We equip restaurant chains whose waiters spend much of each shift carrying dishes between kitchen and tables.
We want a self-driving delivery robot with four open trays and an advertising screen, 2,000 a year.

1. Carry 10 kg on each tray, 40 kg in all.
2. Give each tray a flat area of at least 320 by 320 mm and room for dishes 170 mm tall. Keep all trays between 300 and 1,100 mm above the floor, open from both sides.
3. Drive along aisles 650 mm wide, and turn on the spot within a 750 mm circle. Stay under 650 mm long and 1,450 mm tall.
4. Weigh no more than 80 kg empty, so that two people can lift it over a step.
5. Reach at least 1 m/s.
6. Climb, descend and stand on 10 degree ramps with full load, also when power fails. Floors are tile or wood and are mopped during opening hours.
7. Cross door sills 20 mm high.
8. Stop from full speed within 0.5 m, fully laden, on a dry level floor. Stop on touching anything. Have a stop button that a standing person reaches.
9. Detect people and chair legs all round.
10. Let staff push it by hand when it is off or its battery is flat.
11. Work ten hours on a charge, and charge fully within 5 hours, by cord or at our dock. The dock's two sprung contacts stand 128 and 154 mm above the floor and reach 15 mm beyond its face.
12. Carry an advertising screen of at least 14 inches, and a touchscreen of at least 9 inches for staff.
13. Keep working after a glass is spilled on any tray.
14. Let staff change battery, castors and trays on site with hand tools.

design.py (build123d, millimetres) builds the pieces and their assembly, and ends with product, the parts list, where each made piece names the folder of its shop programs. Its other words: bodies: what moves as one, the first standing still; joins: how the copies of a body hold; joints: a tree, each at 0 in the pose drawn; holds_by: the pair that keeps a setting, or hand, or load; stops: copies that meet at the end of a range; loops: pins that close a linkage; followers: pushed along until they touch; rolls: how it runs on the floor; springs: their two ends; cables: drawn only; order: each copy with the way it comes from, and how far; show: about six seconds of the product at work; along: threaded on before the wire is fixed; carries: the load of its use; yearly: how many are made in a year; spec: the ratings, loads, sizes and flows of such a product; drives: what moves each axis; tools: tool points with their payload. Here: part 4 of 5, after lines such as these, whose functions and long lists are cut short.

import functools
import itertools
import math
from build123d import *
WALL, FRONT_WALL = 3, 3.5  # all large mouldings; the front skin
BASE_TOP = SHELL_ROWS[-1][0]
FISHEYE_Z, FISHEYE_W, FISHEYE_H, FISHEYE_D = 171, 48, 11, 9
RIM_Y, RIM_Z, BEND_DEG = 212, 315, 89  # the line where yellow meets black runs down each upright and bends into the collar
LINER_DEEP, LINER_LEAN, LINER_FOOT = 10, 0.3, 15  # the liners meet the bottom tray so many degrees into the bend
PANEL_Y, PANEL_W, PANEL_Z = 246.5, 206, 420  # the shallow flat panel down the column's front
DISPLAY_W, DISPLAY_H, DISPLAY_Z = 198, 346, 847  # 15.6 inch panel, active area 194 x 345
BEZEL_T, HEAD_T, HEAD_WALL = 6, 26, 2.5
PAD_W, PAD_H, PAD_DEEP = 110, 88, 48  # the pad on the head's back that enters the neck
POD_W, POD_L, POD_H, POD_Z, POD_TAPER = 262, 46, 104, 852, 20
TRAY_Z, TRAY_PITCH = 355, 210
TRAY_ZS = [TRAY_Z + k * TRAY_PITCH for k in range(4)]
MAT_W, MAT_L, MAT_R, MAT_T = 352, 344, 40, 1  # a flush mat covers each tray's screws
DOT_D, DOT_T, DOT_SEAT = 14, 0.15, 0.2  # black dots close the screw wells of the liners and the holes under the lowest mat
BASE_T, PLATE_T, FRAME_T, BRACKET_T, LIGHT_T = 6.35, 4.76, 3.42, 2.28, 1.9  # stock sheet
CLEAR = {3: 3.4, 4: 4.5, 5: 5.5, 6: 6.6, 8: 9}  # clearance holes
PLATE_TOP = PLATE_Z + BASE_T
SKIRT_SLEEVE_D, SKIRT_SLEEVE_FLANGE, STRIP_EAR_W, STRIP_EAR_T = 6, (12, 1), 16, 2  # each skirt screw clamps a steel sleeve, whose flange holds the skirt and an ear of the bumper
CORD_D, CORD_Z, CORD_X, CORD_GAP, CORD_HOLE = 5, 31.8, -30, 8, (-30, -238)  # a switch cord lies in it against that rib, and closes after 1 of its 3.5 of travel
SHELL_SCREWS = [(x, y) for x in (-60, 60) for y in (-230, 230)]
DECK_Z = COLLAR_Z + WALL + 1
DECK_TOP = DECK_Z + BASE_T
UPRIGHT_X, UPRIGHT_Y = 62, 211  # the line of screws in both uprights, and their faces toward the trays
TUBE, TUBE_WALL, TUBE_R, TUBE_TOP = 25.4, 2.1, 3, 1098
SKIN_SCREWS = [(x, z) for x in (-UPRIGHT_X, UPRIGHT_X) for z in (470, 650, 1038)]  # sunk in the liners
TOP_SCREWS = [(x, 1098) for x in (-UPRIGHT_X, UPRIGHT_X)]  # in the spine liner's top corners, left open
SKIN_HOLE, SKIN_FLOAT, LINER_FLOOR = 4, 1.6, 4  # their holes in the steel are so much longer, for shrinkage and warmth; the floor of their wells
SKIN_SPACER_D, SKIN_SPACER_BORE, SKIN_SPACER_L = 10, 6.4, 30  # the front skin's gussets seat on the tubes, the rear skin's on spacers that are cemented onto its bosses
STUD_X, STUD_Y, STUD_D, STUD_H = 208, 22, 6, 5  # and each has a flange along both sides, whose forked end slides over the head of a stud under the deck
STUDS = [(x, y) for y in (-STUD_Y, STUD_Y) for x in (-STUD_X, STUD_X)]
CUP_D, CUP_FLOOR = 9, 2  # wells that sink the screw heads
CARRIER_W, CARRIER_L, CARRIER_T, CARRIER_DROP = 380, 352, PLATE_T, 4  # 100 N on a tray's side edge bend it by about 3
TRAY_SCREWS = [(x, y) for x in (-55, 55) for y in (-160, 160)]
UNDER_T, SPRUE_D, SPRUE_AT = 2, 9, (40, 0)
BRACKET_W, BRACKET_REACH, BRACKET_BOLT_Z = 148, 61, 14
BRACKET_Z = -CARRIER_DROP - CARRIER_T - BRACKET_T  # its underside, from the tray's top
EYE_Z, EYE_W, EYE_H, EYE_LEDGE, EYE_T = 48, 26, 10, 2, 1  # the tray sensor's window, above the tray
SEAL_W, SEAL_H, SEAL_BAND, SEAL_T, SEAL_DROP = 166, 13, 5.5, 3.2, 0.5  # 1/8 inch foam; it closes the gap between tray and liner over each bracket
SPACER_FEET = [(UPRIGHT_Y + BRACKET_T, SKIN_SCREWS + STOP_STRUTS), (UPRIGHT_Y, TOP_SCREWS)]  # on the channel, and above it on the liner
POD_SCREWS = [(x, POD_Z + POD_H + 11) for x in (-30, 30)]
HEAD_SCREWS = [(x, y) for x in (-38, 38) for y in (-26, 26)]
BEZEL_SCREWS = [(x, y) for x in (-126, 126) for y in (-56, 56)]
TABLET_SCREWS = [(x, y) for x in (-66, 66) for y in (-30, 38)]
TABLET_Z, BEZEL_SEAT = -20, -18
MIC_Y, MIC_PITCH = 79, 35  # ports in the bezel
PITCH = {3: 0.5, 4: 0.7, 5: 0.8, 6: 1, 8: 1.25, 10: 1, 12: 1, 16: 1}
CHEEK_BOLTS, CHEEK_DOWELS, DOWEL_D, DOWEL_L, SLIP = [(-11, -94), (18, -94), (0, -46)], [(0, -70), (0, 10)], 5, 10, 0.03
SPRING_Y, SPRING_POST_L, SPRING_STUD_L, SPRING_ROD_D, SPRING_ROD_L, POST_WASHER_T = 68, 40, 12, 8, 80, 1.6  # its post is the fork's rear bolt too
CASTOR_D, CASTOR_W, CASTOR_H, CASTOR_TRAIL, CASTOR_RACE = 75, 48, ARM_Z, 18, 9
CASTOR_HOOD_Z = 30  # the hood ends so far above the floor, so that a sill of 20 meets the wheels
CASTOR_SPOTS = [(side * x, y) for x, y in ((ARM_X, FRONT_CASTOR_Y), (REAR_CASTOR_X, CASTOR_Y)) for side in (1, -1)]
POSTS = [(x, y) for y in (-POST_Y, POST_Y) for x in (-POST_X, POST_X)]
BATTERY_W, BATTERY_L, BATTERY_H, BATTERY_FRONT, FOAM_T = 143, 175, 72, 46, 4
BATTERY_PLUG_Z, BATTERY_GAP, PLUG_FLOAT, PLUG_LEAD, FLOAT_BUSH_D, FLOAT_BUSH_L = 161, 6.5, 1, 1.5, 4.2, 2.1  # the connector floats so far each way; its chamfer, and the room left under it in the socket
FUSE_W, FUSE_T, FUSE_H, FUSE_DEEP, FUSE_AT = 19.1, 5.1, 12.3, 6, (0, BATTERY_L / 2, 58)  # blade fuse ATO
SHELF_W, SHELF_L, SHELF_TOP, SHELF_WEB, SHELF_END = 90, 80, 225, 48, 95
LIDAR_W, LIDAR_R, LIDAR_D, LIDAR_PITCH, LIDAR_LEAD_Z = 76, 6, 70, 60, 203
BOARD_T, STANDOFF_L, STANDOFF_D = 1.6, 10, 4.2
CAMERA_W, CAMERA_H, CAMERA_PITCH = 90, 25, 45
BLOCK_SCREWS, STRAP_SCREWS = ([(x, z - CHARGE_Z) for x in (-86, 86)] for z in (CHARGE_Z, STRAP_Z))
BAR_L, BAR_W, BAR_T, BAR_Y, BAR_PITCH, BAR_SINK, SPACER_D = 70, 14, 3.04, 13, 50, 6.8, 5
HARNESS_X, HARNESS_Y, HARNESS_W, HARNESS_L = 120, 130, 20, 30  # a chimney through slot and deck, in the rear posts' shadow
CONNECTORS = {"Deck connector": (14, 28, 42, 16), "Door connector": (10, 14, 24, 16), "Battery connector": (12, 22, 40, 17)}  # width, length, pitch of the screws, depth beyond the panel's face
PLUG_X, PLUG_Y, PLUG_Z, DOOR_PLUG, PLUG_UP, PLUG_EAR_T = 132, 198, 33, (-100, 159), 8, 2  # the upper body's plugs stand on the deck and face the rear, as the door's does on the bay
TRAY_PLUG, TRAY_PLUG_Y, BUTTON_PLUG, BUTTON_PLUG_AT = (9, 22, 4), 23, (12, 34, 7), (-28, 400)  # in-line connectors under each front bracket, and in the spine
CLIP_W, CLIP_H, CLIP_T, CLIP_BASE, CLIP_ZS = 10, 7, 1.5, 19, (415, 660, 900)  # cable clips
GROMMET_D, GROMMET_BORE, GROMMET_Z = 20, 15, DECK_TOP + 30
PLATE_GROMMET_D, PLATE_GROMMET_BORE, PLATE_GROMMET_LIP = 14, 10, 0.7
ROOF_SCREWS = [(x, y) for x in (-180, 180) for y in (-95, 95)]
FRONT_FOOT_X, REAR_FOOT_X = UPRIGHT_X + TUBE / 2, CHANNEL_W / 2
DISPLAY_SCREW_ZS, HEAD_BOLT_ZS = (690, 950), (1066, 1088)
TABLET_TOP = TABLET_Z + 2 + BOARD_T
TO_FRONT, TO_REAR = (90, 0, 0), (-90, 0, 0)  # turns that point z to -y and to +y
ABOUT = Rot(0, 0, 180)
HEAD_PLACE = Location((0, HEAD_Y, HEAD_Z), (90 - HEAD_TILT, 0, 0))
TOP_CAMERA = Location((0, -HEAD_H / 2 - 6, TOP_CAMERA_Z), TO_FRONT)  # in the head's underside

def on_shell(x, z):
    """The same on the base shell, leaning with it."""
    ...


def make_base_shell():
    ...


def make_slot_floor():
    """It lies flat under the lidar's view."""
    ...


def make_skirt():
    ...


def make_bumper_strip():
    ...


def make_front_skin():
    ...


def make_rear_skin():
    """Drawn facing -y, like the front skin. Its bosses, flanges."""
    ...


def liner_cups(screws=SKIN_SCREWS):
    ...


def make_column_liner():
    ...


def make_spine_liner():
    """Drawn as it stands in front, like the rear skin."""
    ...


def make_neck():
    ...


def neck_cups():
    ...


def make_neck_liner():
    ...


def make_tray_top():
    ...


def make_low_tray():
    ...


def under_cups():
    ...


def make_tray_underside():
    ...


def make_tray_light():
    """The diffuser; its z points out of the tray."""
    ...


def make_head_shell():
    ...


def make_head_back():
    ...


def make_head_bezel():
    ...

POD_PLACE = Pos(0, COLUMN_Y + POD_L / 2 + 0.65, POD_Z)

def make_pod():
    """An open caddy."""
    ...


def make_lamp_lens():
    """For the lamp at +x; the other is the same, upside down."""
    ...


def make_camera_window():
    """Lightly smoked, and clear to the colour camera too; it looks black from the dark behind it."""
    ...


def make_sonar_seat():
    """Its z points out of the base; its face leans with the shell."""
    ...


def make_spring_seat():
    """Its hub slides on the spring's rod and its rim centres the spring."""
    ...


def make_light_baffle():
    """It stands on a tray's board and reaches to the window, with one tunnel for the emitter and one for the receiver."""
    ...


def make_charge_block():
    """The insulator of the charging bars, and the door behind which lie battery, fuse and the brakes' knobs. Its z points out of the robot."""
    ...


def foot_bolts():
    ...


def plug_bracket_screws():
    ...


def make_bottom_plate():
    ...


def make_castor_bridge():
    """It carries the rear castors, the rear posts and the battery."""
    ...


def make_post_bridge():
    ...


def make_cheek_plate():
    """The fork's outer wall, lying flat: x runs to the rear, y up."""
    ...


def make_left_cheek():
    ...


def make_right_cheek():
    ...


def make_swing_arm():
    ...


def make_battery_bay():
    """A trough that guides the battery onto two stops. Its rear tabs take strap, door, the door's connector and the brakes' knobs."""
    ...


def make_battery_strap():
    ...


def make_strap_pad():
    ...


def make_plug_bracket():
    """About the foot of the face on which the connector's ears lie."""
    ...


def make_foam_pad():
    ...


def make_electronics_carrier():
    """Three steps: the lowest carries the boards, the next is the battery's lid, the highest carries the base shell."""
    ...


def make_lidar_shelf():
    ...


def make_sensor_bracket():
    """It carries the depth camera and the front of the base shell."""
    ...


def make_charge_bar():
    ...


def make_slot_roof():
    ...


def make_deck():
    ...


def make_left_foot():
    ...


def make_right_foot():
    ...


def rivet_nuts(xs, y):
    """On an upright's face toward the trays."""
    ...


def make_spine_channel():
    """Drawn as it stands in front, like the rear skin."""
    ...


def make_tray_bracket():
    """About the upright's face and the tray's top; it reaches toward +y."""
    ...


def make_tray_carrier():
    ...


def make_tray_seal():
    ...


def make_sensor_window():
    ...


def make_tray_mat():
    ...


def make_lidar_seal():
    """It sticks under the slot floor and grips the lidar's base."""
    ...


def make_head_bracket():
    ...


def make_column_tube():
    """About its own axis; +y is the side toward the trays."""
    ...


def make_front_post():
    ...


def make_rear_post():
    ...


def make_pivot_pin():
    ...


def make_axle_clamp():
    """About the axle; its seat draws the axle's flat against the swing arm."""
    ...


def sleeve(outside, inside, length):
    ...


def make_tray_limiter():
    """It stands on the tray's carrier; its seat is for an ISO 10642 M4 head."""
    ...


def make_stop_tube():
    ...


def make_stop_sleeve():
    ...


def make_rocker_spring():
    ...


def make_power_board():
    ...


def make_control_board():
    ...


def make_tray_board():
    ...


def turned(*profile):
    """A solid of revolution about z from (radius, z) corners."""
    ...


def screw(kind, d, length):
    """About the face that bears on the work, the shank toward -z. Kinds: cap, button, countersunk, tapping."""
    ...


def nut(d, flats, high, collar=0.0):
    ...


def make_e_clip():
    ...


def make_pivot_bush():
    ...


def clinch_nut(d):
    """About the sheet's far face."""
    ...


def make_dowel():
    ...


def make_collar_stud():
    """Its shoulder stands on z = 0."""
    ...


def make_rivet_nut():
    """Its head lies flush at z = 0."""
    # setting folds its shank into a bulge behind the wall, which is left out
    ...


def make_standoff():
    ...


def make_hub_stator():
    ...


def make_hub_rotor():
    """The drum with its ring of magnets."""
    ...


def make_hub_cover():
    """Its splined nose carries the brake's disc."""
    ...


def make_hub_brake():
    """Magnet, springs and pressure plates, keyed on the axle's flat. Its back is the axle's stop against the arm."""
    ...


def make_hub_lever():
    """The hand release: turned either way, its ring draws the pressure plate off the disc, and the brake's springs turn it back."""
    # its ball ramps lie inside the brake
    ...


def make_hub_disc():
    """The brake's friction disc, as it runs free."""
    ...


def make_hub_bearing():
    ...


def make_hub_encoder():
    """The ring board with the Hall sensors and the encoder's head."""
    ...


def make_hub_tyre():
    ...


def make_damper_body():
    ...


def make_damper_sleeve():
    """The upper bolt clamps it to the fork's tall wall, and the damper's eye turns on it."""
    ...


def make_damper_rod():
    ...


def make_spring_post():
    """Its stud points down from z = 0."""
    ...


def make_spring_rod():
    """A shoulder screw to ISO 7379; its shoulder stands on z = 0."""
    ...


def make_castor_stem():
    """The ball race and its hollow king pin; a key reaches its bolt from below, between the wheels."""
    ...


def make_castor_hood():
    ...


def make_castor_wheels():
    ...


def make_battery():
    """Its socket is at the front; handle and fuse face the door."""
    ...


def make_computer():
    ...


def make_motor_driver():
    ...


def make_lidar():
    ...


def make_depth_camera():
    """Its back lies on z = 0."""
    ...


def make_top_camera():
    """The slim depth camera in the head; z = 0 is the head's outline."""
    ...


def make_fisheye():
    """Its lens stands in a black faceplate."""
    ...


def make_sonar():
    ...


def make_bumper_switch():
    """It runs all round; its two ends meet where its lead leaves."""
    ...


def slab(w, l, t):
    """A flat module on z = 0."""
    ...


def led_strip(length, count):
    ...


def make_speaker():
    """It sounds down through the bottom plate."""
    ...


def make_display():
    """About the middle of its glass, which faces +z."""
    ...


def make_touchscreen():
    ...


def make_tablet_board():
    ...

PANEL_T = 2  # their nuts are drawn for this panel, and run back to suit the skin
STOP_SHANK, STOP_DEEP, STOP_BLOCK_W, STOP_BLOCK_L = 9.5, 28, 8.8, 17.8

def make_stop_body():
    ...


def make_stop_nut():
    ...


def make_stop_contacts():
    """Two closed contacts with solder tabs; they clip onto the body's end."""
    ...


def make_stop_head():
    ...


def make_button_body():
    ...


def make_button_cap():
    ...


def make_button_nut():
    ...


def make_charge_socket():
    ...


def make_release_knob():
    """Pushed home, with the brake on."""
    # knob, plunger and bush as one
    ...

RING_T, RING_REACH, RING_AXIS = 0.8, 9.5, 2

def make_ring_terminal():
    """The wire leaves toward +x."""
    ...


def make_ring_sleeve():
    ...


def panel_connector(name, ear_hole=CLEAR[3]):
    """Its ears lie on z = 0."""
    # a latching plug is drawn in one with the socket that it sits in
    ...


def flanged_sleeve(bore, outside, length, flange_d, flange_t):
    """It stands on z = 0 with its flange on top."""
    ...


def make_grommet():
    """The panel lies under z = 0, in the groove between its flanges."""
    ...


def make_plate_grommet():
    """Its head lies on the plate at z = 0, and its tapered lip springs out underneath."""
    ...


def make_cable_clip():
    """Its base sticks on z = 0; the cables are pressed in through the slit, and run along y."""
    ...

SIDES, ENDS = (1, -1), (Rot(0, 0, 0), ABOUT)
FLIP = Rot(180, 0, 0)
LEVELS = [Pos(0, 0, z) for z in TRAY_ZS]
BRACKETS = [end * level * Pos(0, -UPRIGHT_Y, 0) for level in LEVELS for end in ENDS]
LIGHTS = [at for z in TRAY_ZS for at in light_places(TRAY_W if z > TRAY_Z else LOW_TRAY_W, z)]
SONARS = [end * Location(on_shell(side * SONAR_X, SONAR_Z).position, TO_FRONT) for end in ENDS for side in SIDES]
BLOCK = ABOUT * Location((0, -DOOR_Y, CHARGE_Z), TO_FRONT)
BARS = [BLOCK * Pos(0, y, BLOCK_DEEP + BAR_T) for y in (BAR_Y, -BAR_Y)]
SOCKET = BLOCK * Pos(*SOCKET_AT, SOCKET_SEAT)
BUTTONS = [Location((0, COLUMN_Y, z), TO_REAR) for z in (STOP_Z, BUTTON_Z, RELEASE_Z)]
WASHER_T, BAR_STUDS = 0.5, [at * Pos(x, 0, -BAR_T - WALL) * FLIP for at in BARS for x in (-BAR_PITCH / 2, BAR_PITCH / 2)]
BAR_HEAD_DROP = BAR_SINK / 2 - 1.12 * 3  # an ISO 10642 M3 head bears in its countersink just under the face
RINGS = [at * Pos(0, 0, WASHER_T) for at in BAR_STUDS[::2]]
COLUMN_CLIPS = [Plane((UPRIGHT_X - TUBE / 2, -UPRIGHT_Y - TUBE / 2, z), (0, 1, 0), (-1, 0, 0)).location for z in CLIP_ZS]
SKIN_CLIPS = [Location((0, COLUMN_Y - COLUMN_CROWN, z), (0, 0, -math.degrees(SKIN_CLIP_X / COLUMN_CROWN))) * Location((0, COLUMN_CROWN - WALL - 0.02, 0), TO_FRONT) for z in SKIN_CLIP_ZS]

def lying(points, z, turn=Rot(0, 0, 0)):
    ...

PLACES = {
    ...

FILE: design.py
    "Camera window": [Pos()],
    "Fisheye": [Location(on_shell(0, FISHEYE_Z).position, TO_FRONT)],
    "Sonar seat": SONARS,
    "Sonar": SONARS,
    "Slot floor": [Pos(0, 0, BASE_TOP)],
    "Lidar seal": [Pos(0, 0, BASE_TOP - FOAM_T)],
    "Shell screw": lying(SHELL_SCREWS, BASE_TOP + WALL),
    "Charge block": [BLOCK],
    "Charge bar": BARS,
    "Bar screw": [at * Pos(x, 0, -BAR_HEAD_DROP) for at in BARS for x in (-BAR_PITCH / 2, BAR_PITCH / 2)],
    "Bar spacer": [at * Pos(0, 0, -WALL / 2) for at in BAR_STUDS],
    "Bar washer": BAR_STUDS,
    "Bar nut": [at * Pos(0, 0, WASHER_T + ring_) for at, ring_ in zip(BAR_STUDS, (RING_T, 0) * 2)],
    "Ring terminal": RINGS,
    "Ring sleeve": RINGS,
    "Charge socket": [SOCKET],
    "Socket nut": [SOCKET * Pos(0, 0, -WALL) * FLIP],
    "Block screw": [BLOCK * Pos(x, y, CUP_FLOOR) for x, y in BLOCK_SCREWS],
    "Deck": [Pos(0, 0, DECK_Z)],
    "Slot roof": [Pos(0, 0, DECK_Z - WALL)],
    "Roof screw": lying(ROOF_SCREWS, DECK_Z - WALL, FLIP),
    "Collar stud": lying(STUDS, DECK_Z, FLIP),
    "Deck bolt": lying(POSTS, DECK_TOP),
    "Plug bracket": [Pos(side * PLUG_X, PLUG_Y, DECK_TOP) for side in SIDES],
    "Plug bracket screw": lying(plug_bracket_screws(), DECK_TOP + LIGHT_T),
    "Column tube": [Pos(side * UPRIGHT_X, -UPRIGHT_Y - TUBE / 2, 0) for side in SIDES],
    "Spine channel": [ABOUT],
    "Left foot": [Pos(FRONT_FOOT_X, 0, DECK_TOP), ABOUT * Pos(REAR_FOOT_X, 0, DECK_TOP)],
    "Right foot": [Pos(-FRONT_FOOT_X, 0, DECK_TOP), ABOUT * Pos(-REAR_FOOT_X, 0, DECK_TOP)],
    "Foot bolt": lying(foot_bolts(), DECK_TOP + FRAME_T),
    "Rivet nut": [*rivet_nuts([UPRIGHT_X], -UPRIGHT_Y), *rivet_nuts([-UPRIGHT_X], -UPRIGHT_Y), *(ABOUT * at for at in rivet_nuts((-UPRIGHT_X, UPRIGHT_X), -UPRIGHT_Y))],
    "Grommet": [Location((0, face + (t + PANEL_T) / 2, z), TO_REAR) for face, t, z in ((UPRIGHT_Y, BRACKET_T, GROMMET_Z), (SHELF_WEB, LIGHT_T, LIDAR_LEAD_Z))],
    "Plate grommet": [Pos(*CORD_HOLE, PLATE_TOP)],
    "Cable clip": COLUMN_CLIPS + SKIN_CLIPS,
    "Button connector": [Location((BUTTON_PLUG_AT[0], UPRIGHT_Y + BRACKET_T, BUTTON_PLUG_AT[1]), TO_REAR)],
    "Tray connector": [at * Pos(0, TRAY_PLUG_Y, BRACKET_Z) * FLIP for at in BRACKETS[::2]],
    "Tray bracket": BRACKETS,
    "Bracket bolt": [at * Location((x, BRACKET_T, BRACKET_BOLT_Z), TO_REAR) for at in BRACKETS for x in (-UPRIGHT_X, UPRIGHT_X)],
    "Head bracket": [Pos()],
    "Head nut": [Location((x, -UPRIGHT_Y - TUBE - BRACKET_T, z), TO_FRONT) for x in (-UPRIGHT_X, UPRIGHT_X) for z in HEAD_BOLT_ZS],
    "Head bolt": [Location((x, -UPRIGHT_Y, z), TO_REAR) for x in (-UPRIGHT_X, UPRIGHT_X) for z in HEAD_BOLT_ZS],
    "Display": [Location((0, -PANEL_Y, DISPLAY_Z), TO_FRONT)],
    "Display screw": [Location((x, -UPRIGHT_Y, z), TO_REAR) for x in (-UPRIGHT_X, UPRIGHT_X) for z in DISPLAY_SCREW_ZS],
    "Low tray": [Pos()],
    "Tray top": LEVELS[1:],
    "Tray underside": LEVELS[1:],
    "Tray carrier": LEVELS,
    "Tray mat": LEVELS,
    "Tray light": LIGHTS,
    "Tray strip": [at * Pos(0, 7, -WALL - 2.2) for at in LIGHTS],
    "Tray limiter": [level * at for level in LEVELS for at in lying(TRAY_SCREWS, -CARRIER_DROP)],
    "Tray screw": [level * Pos(x, y, -MAT_T) for level in LEVELS for x, y in TRAY_SCREWS],
    "Underside screw": [level * at * Pos(0, 0, CUP_FLOOR) for level in LEVELS[1:] for at in under_cups()],
    "Front skin": [Pos()],
    "Rear skin": [ABOUT],
    "Column liner": [Pos()],
    "Spine liner": [ABOUT],
    "Tray seal": [end * Location((0, RIM_Y - LINER_DEEP, z - SEAL_DROP), TO_FRONT) for end in ENDS[::-1] for z in TRAY_ZS[1:]],
    "Sensor window": [Location((0, LINER_DEEP - RIM_Y - EYE_T, z + EYE_Z), TO_REAR) for z in TRAY_ZS],
    "Skin screw": [at * Pos(0, 0, LINER_FLOOR) for at in liner_cups()],
    "Skin spacer": [Location((x, y + SKIN_SPACER_L / 2, z), TO_REAR) for y, points in SPACER_FEET for x, z in points],
    "Spine screw": [ABOUT * at * Pos(0, 0, LINER_FLOOR) for at in liner_cups(SKIN_SCREWS + TOP_SCREWS)],
    "Neck screw": [at * Pos(0, 0, CUP_FLOOR) for at in neck_cups()],
    "Cover dot": [end * at * Pos(0, 0, UPRIGHT_Y - RIM_Y + LINER_DEEP) for end in ENDS for at in liner_cups()] + lying([*POSTS, SPRUE_AT], TRAY_Z - MAT_T - DOT_SEAT),
    **{f"Stop {part}": BUTTONS[:1] for part in ("body", "head", "contacts")},
    "Stop nut": [BUTTONS[0] * Pos(0, 0, PANEL_T - WALL - 0.1)],
    **{f"{name} {part}": [at] for name, at in zip(("Button", "Release"), BUTTONS[1:]) for part in ("body", "cap")},
    **{f"{name} nut": [at * Pos(0, 0, PANEL_T - WALL - 0.1)] for name, at in zip(("Button", "Release"), BUTTONS[1:])},
    "Pod": [POD_PLACE],
    "Pod screw": [POD_PLACE * Location((x, HEAD_WALL - 0.26 - POD_L / 2, z - POD_Z), TO_REAR) for x, z in POD_SCREWS],
    "Neck": [Pos()],
    "Neck liner": [Pos()],
    "Head shell": [HEAD_PLACE],
    "Head back": [HEAD_PLACE],
    "Head bezel": [HEAD_PLACE],
    "Touchscreen": [HEAD_PLACE],
    "Tablet board": [HEAD_PLACE * Pos(0, 0, TABLET_Z + 2)],
    "Tablet screw": [HEAD_PLACE * at for at in lying(TABLET_SCREWS, TABLET_TOP)],
    "Top camera": [HEAD_PLACE * TOP_CAMERA],
    "Microphones": [HEAD_PLACE * Pos(0, MIC_Y, -WALL) * FLIP],
    "Aerial": [HEAD_PLACE * at for at in lying([(-100, 0), (100, 0)], HEAD_WALL - HEAD_T)],

    "Bezel screw": [HEAD_PLACE * at for at in lying(BEZEL_SCREWS, BEZEL_SEAT - CUP_FLOOR, FLIP)],
    "Head screw": [HEAD_PLACE * at for at in lying(HEAD_SCREWS, -PAD_DEEP - BRACKET_T, FLIP)],
}
# Screws in tapped metal go in with medium threadlocker. As it cracks ABS and PC, those that pass through a plastic piece go in dry and have a nylon patch.
FASTENERS = {  # kind, diameter, length
    "Cheek bolt": ("cap", 6, 12), "Bridge bolt": ("cap", 6, 12), "Clamp bolt": ("cap", 6, 20), "Foot bolt": ("cap", 6, 10), "Castor bolt": ("cap", 8, 20), "Deck bolt": ("cap", 8, 20), "Block screw": ("cap", 4, 8),
    "Cross bolt": ("button", 8, 60), "Eye bolt": ("button", 8, 70), "Post screw": ("button", 8, 20), "Sensor bolt": ("button", 4, 8), "Bay bolt": ("button", 5, 8), "Bracket bolt": ("button", 5, 16), "Head bolt": ("button", 5, 30),
    "Carrier screw": ("button", 4, 10), "Unit screw": ("button", 4, 8), "Skirt screw": ("button", 4, 12), "Roof screw": ("button", 4, 8), "Shell screw": ("button", 4, 12), "Display screw": ("button", 4, 30),
    "Speaker screw": ("button", 3, 6), "Camera screw": ("button", 3, 6), "Board screw": ("button", 3, 6), "Lidar screw": ("button", 3, 6), "Underside screw": ("button", 3, 6), "Connector screw": ("button", 3, 8),
    "Strap screw": ("button", 4, 10), "Plug bracket screw": ("button", 4, 8), "Tray screw": ("countersunk", 4, 12), "Bar screw": ("countersunk", 3, 12),
    "Skin screw": ("tapping", 3.5, 35), "Spine screw": ("tapping", 3.5, 38), "Neck screw": ("tapping", 3.5, 16),
    "Pod screw": ("tapping", 3.5, 13), "Head screw": ("tapping", 3.5, 13), "Bezel screw": ("tapping", 2.9, 9.5), "Tablet screw": ("tapping", 2.2, 6.5),
}


def placed(name, shape=None):
    shape = shape or screw(*FASTENERS[name])
    return [at * shape for at in PLACES[name]]


if __name__ == "__main__":
    assembly = Compound(children=[
        *placed("Bottom plate", make_bottom_plate()),  # Bottom plate
        *placed("Dowel", make_dowel()),  # Dowel
        *placed("Left cheek", make_left_cheek()),  # Left cheek
        *placed("Right cheek", make_right_cheek()),  # Right cheek
        *placed("Cheek plate", make_cheek_plate()),  # Cheek plate
        *placed("Cheek bolt"),  # Cheek bolt
        *placed("Stop tube", make_stop_tube()),  # Stop tube
        *placed("Stop sleeve", make_stop_sleeve()),  # Stop sleeve
        *placed("Cross bolt"),  # Cross bolt
        *placed("Cross nut", nut(8, 13, 6.8, 2.4)),  # Cross nut
        *placed("Swing arm", make_swing_arm()),  # Swing arm
        *placed("Pivot bush", make_pivot_bush()),  # Pivot bush
        *placed("Pivot pin", make_pivot_pin()),  # Pivot pin
        *placed("Pivot clip", make_e_clip()),  # Pivot clip
        *placed("Axle clamp", make_axle_clamp()),  # Axle clamp
        *placed("Clamp bolt"),  # Clamp bolt
        *placed("Hub stator", make_hub_stator()),  # Hub stator
        *placed("Hub encoder", make_hub_encoder()),  # Hub encoder
        *placed("Hub brake", make_hub_brake()),  # Hub brake
        *placed("Hub lever", make_hub_lever()),  # Hub lever
        *placed("Hub rotor", make_hub_rotor()),  # Hub rotor
        *placed("Hub cover", make_hub_cover()),  # Hub cover
        *placed("Hub disc", make_hub_disc()),  # Hub disc
        *placed("Hub tyre", make_hub_tyre()),  # Hub tyre
        *placed("Hub bearing", make_hub_bearing()),  # Hub bearing
        *placed("Damper body", make_damper_body()),  # Damper body
        *placed("Damper sleeve", make_damper_sleeve()),  # Damper sleeve
        *placed("Damper rod", make_damper_rod()),  # Damper rod
        *placed("Spring post", make_spring_post()),  # Spring post
        *placed("Post washer", turned((3.2, 0), (6, 0), (6, POST_WASHER_T), (3.2, POST_WASHER_T))),  # Post washer
        *placed("Spring rod", make_spring_rod()),  # Spring rod
        *placed("Spring seat", make_spring_seat()),  # Spring seat
        *placed("Rocker spring", make_rocker_spring()),  # Rocker spring
        *placed("Eye bolt"),  # Eye bolt
        *placed("Eye nut", nut(8, 13, 6.8, 2.4)),  # Eye nut
        *placed("Speaker", make_speaker()),  # Speaker
        *placed("Speaker screw"),  # Speaker screw
        *placed("Castor bridge", make_castor_bridge()),  # Castor bridge
        *placed("Post bridge", make_post_bridge()),  # Post bridge
        *placed("Bridge bolt"),  # Bridge bolt
        *placed("Castor stem", make_castor_stem()),  # Castor stem
        *placed("Castor hood", make_castor_hood()),  # Castor hood
        *placed("Castor wheels", make_castor_wheels()),  # Castor wheels
        *placed("Castor bolt"),  # Castor bolt
        *placed("Castor nut", clinch_nut(8)),  # Castor nut
        *placed("Front post", make_front_post()),  # Front post
        *placed("Rear post", make_rear_post()),  # Rear post
        *placed("Post screw"),  # Post screw
        *placed("Sensor bracket", make_sensor_bracket()),  # Sensor bracket
        *placed("Sensor bolt"),  # Sensor bolt
        *placed("Depth camera", make_depth_camera()),  # Depth camera
        *placed("Camera screw"),  # Camera screw
        *placed("Battery bay", make_battery_bay()),  # Battery bay
        *placed("Bay bolt"),  # Bay bolt
        *placed("Foam pad", make_foam_pad()),  # Foam pad
        *placed("Battery", make_battery()),  # Battery
        *placed("Main fuse", slab(FUSE_W, FUSE_T, FUSE_H)),  # Main fuse
        *placed("Battery strap", make_battery_strap()),  # Battery strap
        *placed("Strap pad", make_strap_pad()),  # Strap pad
        *placed("Strap screw"),  # Strap screw
        *placed("Release knob", make_release_knob()),  # Release knob
        *placed("Knob nut", nut(10, 14, 4)),  # Knob nut
        *placed("Electronics carrier", make_electronics_carrier()),  # Electronics carrier
        *placed("Carrier screw"),  # Carrier screw
        *placed("Clinch nut", clinch_nut(4)),  # Clinch nut
        *placed("Deck connector", panel_connector("Deck connector")),  # Deck connector
        *placed("Door connector", panel_connector("Door connector")),  # Door connector
        *placed("Battery connector", panel_connector("Battery connector", FLOAT_BUSH_D + 2 * PLUG_FLOAT)),  # Battery connector
        *placed("Float bush", flanged_sleeve(3.2, FLOAT_BUSH_D, FLOAT_BUSH_L, 9, WASHER_T)),  # Float bush
        *placed("Connector screw"),  # Connector screw
        *placed("Connector nut", clinch_nut(3)),  # Connector nut
        *placed("Standoff", make_standoff()),  # Standoff
        *placed("Power board", make_power_board()),  # Power board
        *placed("Control board", make_control_board()),  # Control board
        *placed("Tray board", make_tray_board()),  # Tray board
        *placed("Board screw"),  # Board screw
        *placed("Light baffle", make_light_baffle()),  # Light baffle
        *placed("Computer", make_computer()),  # Computer
        *placed("Motor driver", make_motor_driver()),  # Motor driver
        *placed("Unit screw"),  # Unit screw
        *placed("Lidar shelf", make_lidar_shelf()),  # Lidar shelf
        *placed("Lidar", make_lidar()),  # Lidar
        *placed("Lidar screw"),  # Lidar screw
        *placed("Skirt", make_skirt()),  # Skirt
        *placed("Bumper strip", make_bumper_strip()),  # Bumper strip
        *placed("Bumper switch", make_bumper_switch()),  # Bumper switch
        *placed("Skirt sleeve", flanged_sleeve(CLEAR[4], SKIRT_SLEEVE_D, WALL + STRIP_EAR_T, *SKIRT_SLEEVE_FLANGE)),  # Skirt sleeve
        *placed("Skirt screw"),  # Skirt screw
        *placed("Base shell", make_base_shell()),  # Base shell
        *placed("Lamp lens", make_lamp_lens()),  # Lamp lens
        *placed("Lamp strip", led_strip(30, 3)),  # Lamp strip
        *placed("Camera window", make_camera_window()),  # Camera window
        *placed("Fisheye", make_fisheye()),  # Fisheye
        *placed("Sonar seat", make_sonar_seat()),  # Sonar seat
        *placed("Sonar", make_sonar()),  # Sonar
        *placed("Slot floor", make_slot_floor()),  # Slot floor
        *placed("Lidar seal", make_lidar_seal()),  # Lidar seal
        *placed("Shell screw"),  # Shell screw
        *placed("Charge block", make_charge_block()),  # Charge block
        *placed("Charge bar", make_charge_bar()),  # Charge bar
        *placed("Bar screw"),  # Bar screw
        *placed("Bar spacer", sleeve(SPACER_D, 3.2, WALL)),  # Bar spacer
        *placed("Bar washer", turned((1.6, 0), (3.5, 0), (3.5, WASHER_T), (1.6, WASHER_T))),  # Bar washer
        *placed("Bar nut", nut(3, 5.5, 2.4)),  # Bar nut
        *placed("Ring terminal", make_ring_terminal()),  # Ring terminal
        *placed("Ring sleeve", make_ring_sleeve()),  # Ring sleeve
        *placed("Charge socket", make_charge_socket()),  # Charge socket
        *placed("Socket nut", nut(12, 14, 2)),  # Socket nut
        *placed("Block screw"),  # Block screw
        *placed("Deck", make_deck()),  # Deck
        *placed("Slot roof", make_slot_roof()),  # Slot roof
        *placed("Roof screw"),  # Roof screw
        *placed("Collar stud", make_collar_stud()),  # Collar stud
        *placed("Deck bolt"),  # Deck bolt
        *placed("Plug bracket", make_plug_bracket()),  # Plug bracket
        *placed("Plug bracket screw"),  # Plug bracket screw
        *placed("Column tube", make_column_tube()),  # Column tube
        *placed("Spine channel", make_spine_channel()),  # Spine channel
        *placed("Left foot", make_left_foot()),  # Left foot
        *placed("Right foot", make_right_foot()),  # Right foot
        *placed("Foot bolt"),  # Foot bolt
        *placed("Rivet nut", make_rivet_nut()),  # Rivet nut
        *placed("Grommet", make_grommet()),  # Grommet
        *placed("Plate grommet", make_plate_grommet()),  # Plate grommet
        *placed("Cable clip", make_cable_clip()),  # Cable clip
        *placed("Button connector", slab(*BUTTON_PLUG)),  # Button connector
        *placed("Tray connector", slab(*TRAY_PLUG)),  # Tray connector
        *placed("Tray bracket", make_tray_bracket()),  # Tray bracket
        *placed("Bracket bolt"),  # Bracket bolt
        *placed("Head bracket", make_head_bracket()),  # Head bracket
        *placed("Head nut", clinch_nut(5)),  # Head nut
        *placed("Head bolt"),  # Head bolt
        *placed("Display", make_display()),  # Display
        *placed("Display screw"),  # Display screw
        *placed("Low tray", make_low_tray()),  # Low tray
        *placed("Tray top", make_tray_top()),  # Tray top
        *placed("Tray underside", make_tray_underside()),  # Tray underside
        *placed("Tray carrier", make_tray_carrier()),  # Tray carrier
        *placed("Tray mat", make_tray_mat()),  # Tray mat
        *placed("Tray light", make_tray_light()),  # Tray light
        *placed("Tray strip", led_strip(150, 12)),  # Tray strip
        *placed("Tray limiter", make_tray_limiter()),  # Tray limiter
        *placed("Tray screw"),  # Tray screw
        *placed("Underside screw"),  # Underside screw
        *placed("Front skin", make_front_skin()),  # Front skin
        *placed("Rear skin", make_rear_skin()),  # Rear skin
        *placed("Column liner", make_column_liner()),  # Column liner
        *placed("Spine liner", make_spine_liner()),  # Spine liner
        *placed("Tray seal", make_tray_seal()),  # Tray seal
        *placed("Sensor window", make_sensor_window()),  # Sensor window
        *placed("Skin screw"),  # Skin screw
        *placed("Skin spacer", sleeve(SKIN_SPACER_D, SKIN_SPACER_BORE, SKIN_SPACER_L)),  # Skin spacer
        *placed("Spine screw"),  # Spine screw
        *placed("Neck screw"),  # Neck screw
        *placed("Cover dot", turned((0, 0), (DOT_D / 2, 0), (DOT_D / 2, DOT_T), (0, DOT_T))),  # Cover dot
        *placed("Stop body", make_stop_body()),  # Stop body
        *placed("Stop head", make_stop_head()),  # Stop head
        *placed("Stop contacts", make_stop_contacts()),  # Stop contacts
        *placed("Stop nut", make_stop_nut()),  # Stop nut
        *placed("Button body", make_button_body()),  # Button body
        *placed("Button cap", make_button_cap()),  # Button cap
        *placed("Button nut", make_button_nut()),  # Button nut
        *placed("Release body", make_button_body()),  # Release body
        *placed("Release cap", make_button_cap()),  # Release cap
        *placed("Release nut", make_button_nut()),  # Release nut
        *placed("Pod", make_pod()),  # Pod
        *placed("Pod screw"),  # Pod screw
        *placed("Neck", make_neck()),  # Neck
        *placed("Neck liner", make_neck_liner()),  # Neck liner
        *placed("Head shell", make_head_shell()),  # Head shell
        *placed("Head back", make_head_back()),  # Head back
        *placed("Head bezel", make_head_bezel()),  # Head bezel
        *placed("Touchscreen", make_touchscreen()),  # Touchscreen
        *placed("Tablet board", make_tablet_board()),  # Tablet board
        *placed("Tablet screw"),  # Tablet screw
        *placed("Top camera", make_top_camera()),  # Top camera
        *placed("Microphones", slab(120, 8, 1.2)),  # Microphones
        *placed("Aerial", slab(14, 60, 0.6)),  # Aerial
        *placed("Bezel screw"),  # Bezel screw
        *placed("Head screw"),  # Head screw
    ])


# ---------------------------------------------------------------- the product
def c(name, *numbers):
    """The names of these copies of a piece, or of all."""
    return [f"{name}-{k}" for k in numbers or range(1, len(PLACES[name]) + 1)]


def share(name, part, parts):
    """The copies of a piece that belong to one of several like units, counted from 1."""
    each = len(PLACES[name]) // parts
    return c(name)[(part - 1) * each:part * each]


def thread(d, start, end, male=False):
    return {"male": male, "d": d, "pitch": PITCH[d], "from": list(start), "to": list(end)}


def put(copies, way=(0, 0, 1), travel=250):
    return {"put": [copies] if isinstance(copies, str) else copies, "from": list(way), "travel": travel}


def group(name, *steps):
    return {"group": name, "steps": list(steps)}


def first(*copies):
    return {"put": list(copies)}


def bought(name, finish, grams, material="steel", **more):
    return {"bought": name, "finish": finish, "material": material, "grams": grams, **more}


YELLOW, BLACK, FROSTED, ZINC, POWDER = "#e3b505 paint", "#1b1b1d plastic", "#f6f4e6 plastic", "zinc steel", "black paint"
ABS, STEEL = "ABS", "mild steel S235"
MADE = {
    **dict.fromkeys(("Base shell", "Skirt", "Front skin", "Rear skin", "Neck", "Head shell", "Head back"), (ABS, YELLOW)),
    **dict.fromkeys(("Column liner", "Spine liner", "Neck liner", "Low tray", "Tray top", "Tray underside", "Head bezel", "Slot floor", "Slot roof"), (ABS, BLACK)),
    **dict.fromkeys(("Bottom plate", "Deck", "Column tube", "Spine channel", "Left foot", "Right foot", "Front post"), (STEEL, POWDER)),
    **dict.fromkeys(("Castor bridge", "Post bridge", "Left cheek", "Right cheek", "Cheek plate", "Swing arm", "Stop tube", "Tray bracket", "Battery strap"), (STEEL, ZINC)),
    **dict.fromkeys(("Battery bay", "Lidar shelf", "Sensor bracket", "Head bracket", "Plug bracket"), ("steel DC01", ZINC)),
    **dict.fromkeys(("Electronics carrier", "Tray carrier"), ("aluminium 5052-H32", "aluminium")),
    **dict.fromkeys(("Power board", "Control board", "Tray board"), ("FR4", "green plastic")),
    "Pod": (ABS, "#232a38 plastic"), "Charge block": ("PC-ABS V0", BLACK), "Tray light": ("PC", "white plastic"), "Lamp lens": ("PC", FROSTED), "Camera window": ("PC", "#2a2a2e plastic"),
    **dict.fromkeys(("Bumper strip", "Sonar seat", "Stop sleeve", "Light baffle"), ("rubber EPDM", "black rubber")), "Tray mat": ("silicone", BLACK), "Spring seat": ("acetal (POM)", BLACK),
    **dict.fromkeys(("Foam pad", "Strap pad"), ("foam", "dark grey plastic")), **dict.fromkeys(("Tray seal", "Lidar seal"), ("foam", BLACK)), "Sensor window": ("PC", "#14141a plastic"),
    "Rear post": ("aluminium 6061-T6", POWDER), "Axle clamp": ("aluminium 6061-T6", "aluminium"),
    "Pivot pin": ("steel C45", ZINC), "Charge bar": ("copper", "nickel"), "Tray limiter": ("cold-heading steel C10C", ZINC), "Rocker spring": ("spring steel", ZINC),
}
HUB = "hub motor 6.5 inch, brushless, direct drive, 24 V 200 W, 9 N m at 12 A rated, 22 N m at 30 A peak, Hall sensors, 4096-count encoder, spring-applied brake 10 N m, 24 V 15 W, with hand release lever"
CASTOR = f"twin-wheel castor {CASTOR_D} with ball race, bolt hole for M8, rim of the hood {CASTOR_HOOD_Z} above the floor, 75 kg"
DAMPER = "oil damper, 106 eye to eye, 20 stroke, 400 N s/m, steel sleeves in its eyes"
STOP = "emergency stop button 16 mm, 30 mm head, twist release, 2 NC, 3 A"
PUSH_BUTTONS = {"Button": "panel push button 16 mm, latching, flush, 5 A", "Release": "panel push button 16 mm, momentary, flush, 5 A"}
RING = "crimp ring terminal M3, blue, 1.5-2.5 mm2"
FLOATING = f"floating blind-mate battery connector, two poles, 40 A, on two bushes with {PLUG_FLOAT} mm of float"
STANDARDS = {"cap": "ISO4762 M", "button": "ISO7380 M", "countersunk": "ISO10642 M", "tapping": "TAPPING "}
BOUGHT = {
    **{name: {"bought": f"{STANDARDS[kind]}{d}x{length}", "finish": "blackened steel"} for name, (kind, d, length) in FASTENERS.items()},
    **{name: {"bought": standard, "finish": "stainless steel"} for name, standard in (("Bar screw", "ISO10642 M3x12"), ("Bar washer", "ISO7089 M3"), ("Bar nut", "ISO4032 M3"))},
    "Post washer": {"bought": "ISO7089 M6"}, "Cross nut": {"bought": "ISO7040 M8"}, "Eye nut": {"bought": "ISO7040 M8"}, "Pivot clip": {"bought": "DIN6799 8"}, "Standoff": {"bought": f"STANDOFF M3x{STANDOFF_L}"},
    "Clinch nut": {"bought": "CLINCH M4"}, "Head nut": {"bought": "CLINCH M5"}, "Connector nut": {"bought": "CLINCH M3"}, "Dowel": {"bought": f"ISO2338 {DOWEL_D}x{DOWEL_L}"},
    "Castor nut": bought("self-clinching nut M8, steel", ZINC, 3.5, threads=[thread(8, (0, 0, 5.5), (0, 0, -0.9))]),
    "Collar stud": bought(f"socket shoulder screw M4 x 6, shoulder {STUD_D} x {STUD_H}, flat head", ZINC, 3.7, threads=[thread(4, (0, 0, 0), (0, 0, -6), male=True)]),
    "Spring post": bought(f"hexagon spacer M6 x {SPRING_POST_L}, male and female, 10 across flats, steel", ZINC, 27,
                          threads=[thread(6, (0, 0, 0), (0, 0, -SPRING_STUD_L), male=True), thread(6, (0, 0, SPRING_POST_L), (0, 0, SPRING_POST_L - SPRING_STUD_L))]),
    "Spring rod": bought(f"socket shoulder screw M6 x 11, shoulder {SPRING_ROD_D} x {SPRING_ROD_L}, ground", "steel", 39, threads=[thread(6, (0, 0, 0), (0, 0, -11), male=True)]),
    "Skirt sleeve": bought(f"flanged compression limiter for M4, {SKIRT_SLEEVE_D} x {WALL + STRIP_EAR_T}, flange {SKIRT_SLEEVE_FLANGE[0]}, steel", ZINC, 1.2),
    "Skin spacer": bought(f"spacer sleeve {SKIN_SPACER_D} x {SKIN_SPACER_BORE} x {SKIN_SPACER_L}, ABS", BLACK, 1.5, "ABS"),
    "Bar spacer": bought(f"spacer sleeve {SPACER_D} x 3.2 x {WALL}, brass, nickel-plated", "nickel", 0.3, "brass"),
    "Rivet nut": bought("blind rivet nut M5, countersunk head, sheet 1.5-3.5, steel", ZINC, 1.7, threads=[thread(5, (0, 0, -6.5), (0, 0, -12))]),
    "Pivot bush": bought("flanged plain bush 10 x 12 x 7, flange 18, plastic", "dark grey plastic", 0.56, "filled pa6 with solid lubricant"),
    "Hub stator": bought(HUB, "copper", 1950), "Hub rotor": bought(HUB, "black paint", 1150, "aluminium"), "Hub cover": bought(HUB, "aluminium", 190, "aluminium"),
    "Hub brake": bought(HUB, "blackened steel", 780), "Hub lever": bought(HUB, ZINC, 30), "Hub disc": bought(HUB, "dark grey plastic", 30, "friction lining"),
    "Hub tyre": bought(HUB, "black rubber", 400, "rubber"), "Hub bearing": bought(HUB, "steel", 39), "Hub encoder": bought(HUB, "green plastic", 10, "FR4"),
    "Damper body": bought(DAMPER, "black paint", 50, "aluminium"), "Damper sleeve": bought(DAMPER, ZINC, 36), "Damper rod": bought(DAMPER, "chrome", 64),
    "Release knob": bought("Bowden pull cable with twist-lock knob, panel bush M10 x 1, 25 stroke", "red plastic", 30, threads=[thread(10, (0, 0, 0), (0, 0, -10), male=True)]),
    "Knob nut": bought("panel nut M10 x 1", ZINC, 3, threads=[thread(10, (0, 0, 0), (0, 0, 4))]),
    "Bumper switch": bought(f"rubber switch cord {CORD_D} mm for safety edges, closes at 15 N, 8k2 end resistor, with lead and plug", "black rubber", 35, "rubber", flexible=True),
    "Castor stem": bought(CASTOR, ZINC, 75), "Castor hood": bought(CASTOR, BLACK, 70, "pa6"), "Castor wheels": bought(CASTOR, "black rubber", 150, "pa6"),
    "Battery": bought("lithium-ion battery pack 7S 25.2 V 15 Ah with protection board, thermistor, fuse holder and blind-mate socket, 40 A", "blue plastic", 2800, "plastic"),
    "Main fuse": bought("blade fuse ATO, 30 A 32 V", "green plastic", 1.5, "pa66"),
    "Computer": bought("fanless navigation computer 12 V 12 W with audio amplifier", "dark grey paint", 720, "aluminium"),
    "Motor driver": bought("two-channel servo driver for hub motors, 24 V, 2 x 15 A, 2 x 30 A peak, CAN, wired enable input that switches its bridges off", "black paint", 450, "aluminium"),
    "Lidar": bought("360 degree lidar, 5 V 2 W", BLACK, 190, "plastic", threads=[thread(3, at.position, at.position + Vector(0, 0, 6)) for at in GridLocations(LIDAR_PITCH, LIDAR_PITCH, 2, 2)]),
    "Depth camera": bought("colour and depth camera 90 x 25 x 25, USB 5 V 2 W", "dark grey paint", 75, "aluminium", threads=[thread(3, (x, 0, 0), (x, 0, 6)) for x in (-CAMERA_PITCH / 2, CAMERA_PITCH / 2)]),
    "Top camera": bought("colour and depth camera module 70 x 11, USB 5 V 1.5 W", BLACK, 25, "aluminium"),
    "Fisheye": bought("fisheye camera module with faceplate 48 x 11, USB 5 V 0.5 W", BLACK, 8, "plastic"),
    "Sonar": bought("ultrasonic range sensor 10 mm, 5 V", "dark grey plastic", 5, "aluminium"),
    "Speaker": bought("loudspeaker with a square flange 52 mm, 4 ohm, 5 W", ZINC, 106),
    "Lamp strip": bought("RGB LED strip 30 x 8, 3 pixels WS2812C of 15 mA, 5 V 0.23 W", "white plastic", 1, "plastic"),
    "Tray strip": bought("RGB LED strip 150 x 8, 12 pixels WS2812C of 15 mA, 5 V 0.9 W", "white plastic", 4, "plastic"),
    "Display": bought("15.6 inch open-frame display 1920 x 1080 with cover glass, 12 V 6 W", "#1d1f1c paint", 1150, "glass",
                      threads=[thread(4, (x, z - DISPLAY_Z, UPRIGHT_Y + TUBE - PANEL_Y), (x, z - DISPLAY_Z, UPRIGHT_Y + TUBE - PANEL_Y + 5.6)) for x in (-UPRIGHT_X, UPRIGHT_X) for z in DISPLAY_SCREW_ZS]),
    "Touchscreen": bought("10.1 inch touchscreen 1280 x 720 with cover glass, 5 V 2.5 W", "#141833 paint", 330, "glass"),
    "Tablet board": bought("interface computer board with 4G and Wi-Fi, 12 V 4 W", "green plastic", 110, "FR4"),
    "Microphones": bought("four-microphone array board, USB", "green plastic", 5, "FR4"), "Aerial": bought("self-adhesive flat aerial, 4G or Wi-Fi", BLACK, 1, "plastic"),
    "Stop body": bought(STOP, BLACK, 5, "pa6", threads=[thread(16, (0, 0, 0), (0, 0, -STOP_SHANK), male=True)]), "Stop head": bought(STOP, "red plastic", 6, "pa6"),
    "Stop nut": bought(STOP, "grey plastic", 1.5, "pa6", threads=[thread(16, (0, 0, -PANEL_T), (0, 0, -PANEL_T - 4))]), "Stop contacts": bought(STOP, "grey plastic", 5, "pa6"),
    **{f"{name} body": bought(kind, "stainless steel", 13.7, "stainless steel 304", threads=[thread(16, (0, 0, 0), (0, 0, -15), male=True)]) for name, kind in PUSH_BUTTONS.items()},
    **{f"{name} cap": bought(kind, "stainless steel", 2.3, "stainless steel 304") for name, kind in PUSH_BUTTONS.items()},
    **{f"{name} nut": bought(kind, "nickel", 2.4, "brass", threads=[thread(16, (0, 0, -PANEL_T), (0, 0, -PANEL_T - 3))]) for name, kind in PUSH_BUTTONS.items()},
    "Charge socket": bought("three-pin charging socket for a 12 mm hole, 30 V 5 A", "nickel", 6, "zinc alloy", threads=[thread(12, (0, 0, 0), (0, 0, -10), male=True)]),
    "Socket nut": bought("panel nut M12 x 1", "nickel", 1, "brass", threads=[thread(12, (0, 0, 0), (0, 0, 2))]),
    "Ring terminal": bought(RING, "tin", 0.6, "copper, tinned"), "Ring sleeve": bought(RING, "blue plastic", 0.1, "pvc"),
    "Deck connector": bought("keyed 16-way panel connector with latching plug, 5 A", BLACK, 12, "pa66"), "Door connector": bought("keyed 6-way panel connector with latching plug, 9 A", BLACK, 6, "pa66"),
    "Battery connector": bought(FLOATING, BLACK, 14, "pa66"), "Float bush": bought(FLOATING, "nickel", 0.3, "brass"),
    "Button connector": bought("keyed 8-way in-line connector with latching plug, 5 A", BLACK, 4, "pa66"), "Tray connector": bought("sealed, keyed 3-way in-line connector with latching plug, 2 A", BLACK, 1.5, "pa66"),
    "Grommet": bought("rubber grommet for a 20 mm hole, 20 x 15, 2 mm panel", "black rubber", 2, "rubber", flexible=True),
    "Plate grommet": bought(f"push-in rubber grommet for a {PLATE_GROMMET_D} mm hole, {PLATE_GROMMET_D} x {PLATE_GROMMET_BORE}, {BASE_T} mm panel", "black rubber", 1.5, "rubber", flexible=True),
    "Cable clip": bought(f"self-adhesive cable clip for {CLIP_W} x {CLIP_H}, nylon", "white plastic", 1, "pa66"),
    "Cover dot": bought(f"self-adhesive cover dot {DOT_D}, matt black", BLACK, 0.03, "pvc", flexible=True),
}
X_WAY, Z_WAY = (1, 0, 0), (0, 0, 1)
FRONT, REAR, BELOW = (0, -1, 0), (0, 1, 0), (0, 0, -1)
FACE, NAPE, CROWN = (tuple((HEAD_PLACE * Pos(way)).position - HEAD_PLACE.position) for way in ((0, 0, 1), (0, 0, -1), (0, 1, 0)))
DRIVES = list(zip((1, 2), SIDES, ("left", "right")))
CORNERS = list(zip((1, 2, 3, 4), CASTOR_SPOTS, ("front left", "front right", "rear left", "rear right"), ("left arm", "right arm", "frame", "frame")))
PUSHED = [("Button", "power button"), ("Release", "release button")]
CLINCHED = {"Battery bay-1": {BELOW: c("Clinch nut", *range(1, 9)), FRONT: c("Clinch nut", *range(9, 13)), REAR: c("Connector nut", 5, 6)},
            "Electronics carrier-1": {BELOW: c("Clinch nut", *range(13, 19)), REAR: c("Connector nut", 7, 8)}, "Sensor bracket-1": {BELOW: c("Clinch nut", 19, 20)},
            **{f"Plug bracket-{k}": {REAR: share("Connector nut", k, 4)} for k in (1, 2)}, **{f"Swing arm-{k}": {Z_WAY: c("Castor nut", k)} for k in (1, 2)},
            "Castor bridge-1": {Z_WAY: c("Castor nut", 3, 4)}, "Head bracket-1": {FRONT: c("Head nut")}}
RIVETED = {"Column tube-1": range(1, 5), "Column tube-2": range(5, 9), "Spine channel-1": range(9, 17)}


def with_nuts(copy):
    """A sheet piece, and the nuts that are clinched in it from each side."""
    return first(copy), *(put(nuts, way, 15) for way, nuts in CLINCHED[copy].items())


def upright_steps(copy, way, *feet):
    """The feet are welded on and the whole is coated before the rivet nuts are set."""
    return first(copy), *(put(foot_, (side, 0, 0), 20) for foot_, side in feet), put(c("Rivet nut", *RIVETED[copy]), way, 15)


def hub(k, *parts):
    return [copy for part in parts for copy in share(f"Hub {part}", k, 2)]


def castor_steps(n):
    return put([f"Castor {part}-{n}" for part in ("stem", "hood", "wheels")], BELOW, 25), put(f"Castor bolt-{n}", BELOW, 100)


def drive_steps(k, side, name):
    out, inward = (side, 0, 0), (-side, 0, 0)
    stops = [[group(f"stop {n}", first(f"Stop tube-{n}"), put(f"Stop sleeve-{n}", out, 50)), put(f"@stop {n}", way, 40), put(f"Cross bolt-{n}", inward, 65), put(f"Cross nut-{n}", out, 16)]
             for n, way in ((2 * k - 1, Z_WAY), (2 * k, REAR))]
    bushes, washers, seats = (share(piece, k, 2) for piece in ("Pivot bush", "Post washer", "Spring seat"))
    return [
        group(f"{name} fork", first(f"{name.title()} cheek-1"), put(f"Cheek plate-{k}", travel=10)),
        put(f"@{name} fork", travel=20), put(share("Cheek bolt", k, 2), travel=20), *stops[0], put(washers[0], travel=20), put(f"Spring post-{k}", travel=20),
        group(f"{name} arm", *with_nuts(f"Swing arm-{k}"), put(bushes[0], X_WAY, 10), put(bushes[1], (-1, 0, 0), 10), *castor_steps(k),
              put(hub(k, "stator", "encoder", "brake", "lever", "rotor", "cover", "disc", "tyre", "bearing"), out, 60), put(f"Axle clamp-{k}", BELOW, 30), put(share("Clamp bolt", k, 2), travel=22)),
        put(f"@{name} arm"), put(f"Pivot pin-{k}", out, 76), put(f"Pivot clip-{k}", travel=20),
        put([f"Damper {part}-{k}" for part in ("body", "sleeve", "rod")], travel=130),
        *({"put": [bolt], "path": [[-78 * side, 0, 0], [0, 0, 150]]} for bolt in share("Eye bolt", k, 2)), put(share("Eye nut", k, 2), out, 14.5), *stops[1],
        *(put(copy, travel=100) for copy in (washers[1], seats[0], f"Rocker spring-{k}", seats[1], f"Spring rod-{k}")),
    ]


def bracket_steps(level):
    front, rear, fittings = f"Tray bracket-{2 * level - 1}", f"Tray bracket-{2 * level}", (7 + 2 * level, 8 + 2 * level)
    return [
        group(f"tray sensor {level}", first(front), put(c("Standoff", *fittings), REAR, 15), put(f"Tray board-{level}", FRONT, 20), put(c("Board screw", *fittings), FRONT, 10),
              put(f"Light baffle-{level}", REAR, 20), put(f"Tray connector-{level}", BELOW, 10)),
        put(f"@tray sensor {level}", REAR, 30), put(share("Bracket bolt", 2 * level - 1, 8), REAR, 20), put(rear, FRONT, 30), put(share("Bracket bolt", 2 * level, 8), FRONT, 20),
    ]


def light_steps(level):
    steps = []
    for n, side in ((2 * level - 1, -1), (2 * level, 1)):
        steps += [group(f"light {n}", first(f"Tray light-{n}"), put(f"Tray strip-{n}", (-side, 0, 0), 10)), put(f"@light {n}", (side, 0, 0), 20)]
    return steps


def tray_steps(level):
    return [
        group(f"tray {level}", first(f"Tray top-{level - 1}"), *light_steps(level), put(f"Tray carrier-{level}", BELOW, 20), put(f"Tray underside-{level - 1}", BELOW, 20),
              put(share("Underside screw", level - 1, 3), BELOW, 12)),
        {"put": [f"@tray {level}"], "path": [[0, 0, 12], [450, 0, 0]]}, put(share("Tray limiter", level, 4), travel=10), put(share("Tray screw", level, 4), travel=14), put(f"Tray mat-{level}", travel=20),
    ]


# Service: two screws open the door in the base's back. Behind it are its plug, the main fuse, the brakes' knobs, and the battery, which pulls out by its handle once its strap is off.
# Each castor comes off with one bolt from below. Each tray has one plug under its front edge and four screws; the front skin six screws, the rear one eight and a plug.
# The base's two leads rise through the chimneys to plugs on the deck, which stand in the open without the rear skin. Unplugged, the upper body lifts off after four bolts under the lowest mat.
# Under the slot floor, the shell's hatch opens onto boards and sensor plugs.
ORDER = [
    first("Bottom plate-1"), put(c("Dowel") + ["Plate grommet-1"], travel=15), put(c("Speaker"), travel=40), put(c("Speaker screw"), travel=10),
    *(step for drive in DRIVES for step in drive_steps(*drive)),
    {"put": ["Motor driver-1"], "path": [[0, 40, 0], [0, 0, 200]]}, put(share("Unit screw", 1, 2), travel=12),
    group("rear bridge", *with_nuts("Castor bridge-1"), put(c("Rear post"), travel=20), put(c("Post screw", 3, 4, 5, 6), BELOW, 25), *castor_steps(3), *castor_steps(4)),
    group("front bridge", first("Post bridge-1"), put(c("Front post"), travel=20), put(c("Post screw", 1, 2), BELOW, 25)),
    put("@rear bridge", travel=120), put("@front bridge", travel=120), put(c("Bridge bolt"), travel=15),
    group("front sensors", *with_nuts("Sensor bracket-1"), put("Depth camera-1", FRONT, 40), put(c("Camera screw"), REAR, 10)), put("@front sensors"), put(c("Sensor bolt"), travel=12),
    group("bay", *with_nuts("Battery bay-1"), put(c("Release knob"), REAR, 40), put(["Door connector-1", *c("Knob nut")], FRONT, 40), put(c("Connector screw", 5, 6), FRONT, 12)),
    put("@bay"), put(c("Bay bolt"), travel=12), put("Foam pad-1"),
    group("electronics", *with_nuts("Electronics carrier-1"), put(c("Standoff", *range(1, 9)), BELOW, 15), put("Foam pad-2", BELOW, 10),
          put("Battery connector-1", FRONT, 25), put(c("Float bush"), FRONT, 12), put(c("Connector screw", 7, 8), FRONT, 12), put(["Power board-1", "Control board-1", "Computer-1"], travel=30),
          put(c("Board screw", *range(1, 9)) + share("Unit screw", 2, 2), travel=12)),
    put("@electronics"), put(c("Carrier screw", *range(1, 7)), travel=12),
    group("lidar", first("Lidar shelf-1"), put("Grommet-2", REAR, 10), put("Lidar-1", travel=20), put(c("Lidar screw"), BELOW, 10)), put("@lidar"), put(c("Carrier screw", *range(7, 11)), travel=12),

    group("bumper", first("Bumper strip-1"), put("Bumper switch-1", travel=20)), group("skirt", first("Skirt-1"), put("@bumper", BELOW, 20), put(c("Skirt sleeve"), BELOW, 12)),
    put("@skirt", BELOW, 100), put(c("Skirt screw"), BELOW, 14),
    group("base shell", first("Base shell-1"), put("Camera window-1", FRONT, 20), put("Fisheye-1", REAR, 20), put(c("Lamp lens"), FRONT, 30), put(c("Lamp strip"), REAR, 20),
          put(c("Sonar seat", 1, 2), FRONT, 20), put(c("Sonar", 1, 2), REAR, 20), put(c("Sonar seat", 3, 4), REAR, 20), put(c("Sonar", 3, 4), FRONT, 20)),
    group("slot floor", first("Slot floor-1"), put("Lidar seal-1", BELOW, 10)),
    put("@base shell"), put("@slot floor", travel=40), put(c("Shell screw"), travel=14),  # the shell's leads are plugged in through its hatch, before the slot floor shuts it
    group("deck", first("Deck-1"), put("Slot roof-1", BELOW, 20), put(c("Roof screw") + c("Collar stud"), BELOW, 12)),
    put("@deck", travel=30), put(c("Deck bolt"), travel=25),
    *(step for k in (1, 2) for step in (
        group(f"deck plug {k}", *with_nuts(f"Plug bracket-{k}"), put(f"Deck connector-{k}", FRONT, 25), put(share("Connector screw", k, 4), FRONT, 12)), put(f"@deck plug {k}", travel=30))),
    put(c("Plug bracket screw"), travel=12),
    group("left upright", *upright_steps("Column tube-1", REAR, ("Left foot-1", 1)), put(c("Cable clip", 1, 2, 3), (-1, 0, 0), 15)),
    group("right upright", *upright_steps("Column tube-2", REAR, ("Right foot-1", -1))),
    group("spine", *upright_steps("Spine channel-1", FRONT, ("Left foot-2", -1), ("Right foot-2", 1)), put(["Grommet-1", "Button connector-1"], REAR, 30)),
    put("@left upright", travel=30), put("@right upright", travel=30), put("@spine", travel=30), put(c("Foot bolt"), travel=12),
    group("head bracket", *with_nuts("Head bracket-1")), put("@head bracket", FRONT, 30), put(c("Head bolt"), REAR, 35), put("Display-1", FRONT, 30), put(c("Display screw"), REAR, 35),
    *bracket_steps(1), put("Tray carrier-1", travel=40), group("low tray", first("Low tray-1"), *light_steps(1)),
    {"put": ["@low tray"], "path": [[0, 0, 130], [500, 0, 0]]}, put(share("Tray limiter", 1, 4), travel=10), put(share("Tray screw", 1, 4), travel=14),
    put(c("Cover dot", *range(13, 18)), travel=10), put("Tray mat-1", travel=20),
    *(step for level in (2, 3, 4) for step in bracket_steps(level)),
    group("column liner", first("Column liner-1"), put(c("Sensor window") + share("Tray seal", 1, 2), REAR, 10)), group("spine liner", first("Spine liner-1"), put(share("Tray seal", 2, 2), FRONT, 10)),
    put("Front skin-1", FRONT, 280), put("@column liner", REAR, 70), put(c("Skin screw"), REAR, 45), put(c("Cover dot", *range(1, 7)), REAR, 10),
    group("rear skin", first("Rear skin-1"), put(["Stop body-1", "Stop head-1"], REAR, 40), *(put([f"{piece} body-1", f"{piece} cap-1"], REAR, 40) for piece, _ in PUSHED),
          put(["Button nut-1", "Release nut-1", "Stop nut-1"], FRONT, 40), put(["Stop contacts-1", *c("Cable clip", 4, 5), *c("Skin spacer")], FRONT, 40), put("Pod-1", REAR, 20), put(c("Pod screw"), REAR, 20)),
    put("@rear skin", REAR, 280), put("@spine liner", FRONT, 70), put(c("Spine screw"), FRONT, 48), put(c("Cover dot", *range(7, 13)), FRONT, 10),
    put("Neck-1"),
    group("face", first("Head bezel-1"), put("Touchscreen-1", FACE, 20), put("Microphones-1", NAPE, 25)),
    group("head shell", first("Head shell-1"), put("Top camera-1", CROWN, 12)),
    group("head", first("Head back-1"), put(c("Aerial") + ["Tablet board-1"], FACE, 30), put(c("Tablet screw"), FACE, 20), put("@head shell", FACE, 30), put("@face", FACE, 30), put(c("Bezel screw"), NAPE, 20)),
    put("@head", FACE, 40), put(c("Head screw"), NAPE, 18),
    {"put": ["Neck liner-1"], "path": [[0, 14, 0], [0, 60, -60]]}, put(c("Neck screw"), BELOW, 40),
    *(step for level in (2, 3, 4) for step in tray_steps(level)),
    group("battery", first("Battery-1"), put("Main fuse-1", REAR, 15)), put("@battery", REAR, 250),
    group("strap", first("Battery strap-1"), put("Strap pad-1", FRONT, 10)), put("@strap", REAR, 60), put(c("Strap screw"), REAR, 60),
    group("door", first("Charge block-1"), put(c("Bar spacer"), REAR, 10), put(c("Charge bar") + ["Charge socket-1"], REAR, 25), put(c("Bar screw"), REAR, 16),
          put(c("Bar washer") + ["Socket nut-1"], FRONT, 55), *(put([f"Ring terminal-{k}", f"Ring sleeve-{k}"], FRONT, 55) for k in (1, 2)), put(c("Bar nut"), FRONT, 55)),
    put("@door", REAR, 60), put(c("Block screw"), REAR, 60),
]


def cable(d, *corners, finish="black rubber", start="frame"):
    """Straight runs, with a bend of more than three diameters' radius at each corner. Only its start may move."""
    corners = [Vector(corner) for corner in corners]
    ways, r = [(b - a).normalized() for a, b in zip(corners, corners[1:])], 3.3 * d
    through = [(corners[0], ways[0])]
    for corner, a, b in zip(corners[1:], ways, ways[1:]):
        half = math.radians(a.get_angle(b)) / 2
        through += [(corner - a * r * math.tan(half), a), (corner + (b - a).normalized() * r * (1 / math.cos(half) - 1), (a + b).normalized()), (corner + b * r * math.tan(half), b)]
    through.append((corners[-1], ways[-1]))
    return {"d": d, "finish": finish, "through": [["frame" if k else start, [round(v, 2) for v in at], [round(v, 4) for v in way]] for k, (at, way) in enumerate(through)]}


def ribbon(*runs):
    """The three wires of an LED strip, side by side: 5 V, data and ground. Each run is the step from wire to wire, and corners."""
    return [cable(1, *(Vector(corner) + Vector(step) * k for step, *corners in runs for corner in corners), finish=f"{colour} plastic") for k, colour in ((-1, "red"), (0, "white"), (1, "black"))]


def spot(place, x, y, z):
    return (place * Pos(x, y, z)).position


def rise(plug, z):
    """Out of a plug, and straight up to that height."""
    return [plug, (plug.X, plug.Y, z)]


def arch(start, end, z):
    return rise(start, z) + rise(end, z)[::-1]


def over(start, z, *corners, end):
    """Up out of one plug, by these corners, and down into another; a corner without a height keeps the last."""
    way = rise(start, z)
    for corner in corners:
        way.append((*corner, way[-1][2])[:3])
    return way + rise(end, way[-1][2])[::-1]


def on_connector(side, lane, plugged=False):
    return Vector(side * PLUG_X, PLUG_Y + (CONNECTORS["Deck connector"][3] if plugged else -PLUG_UP), DECK_TOP + PLUG_Z + 8 * lane)


def from_deck(side, lane):
    """From its socket forward, between chimney and spine."""
    socket = on_connector(side, lane)
    return [socket, socket - Vector(0, 14), Vector(side * (HARNESS_X - HARNESS_W), HARNESS_Y + 8, socket.Z)]
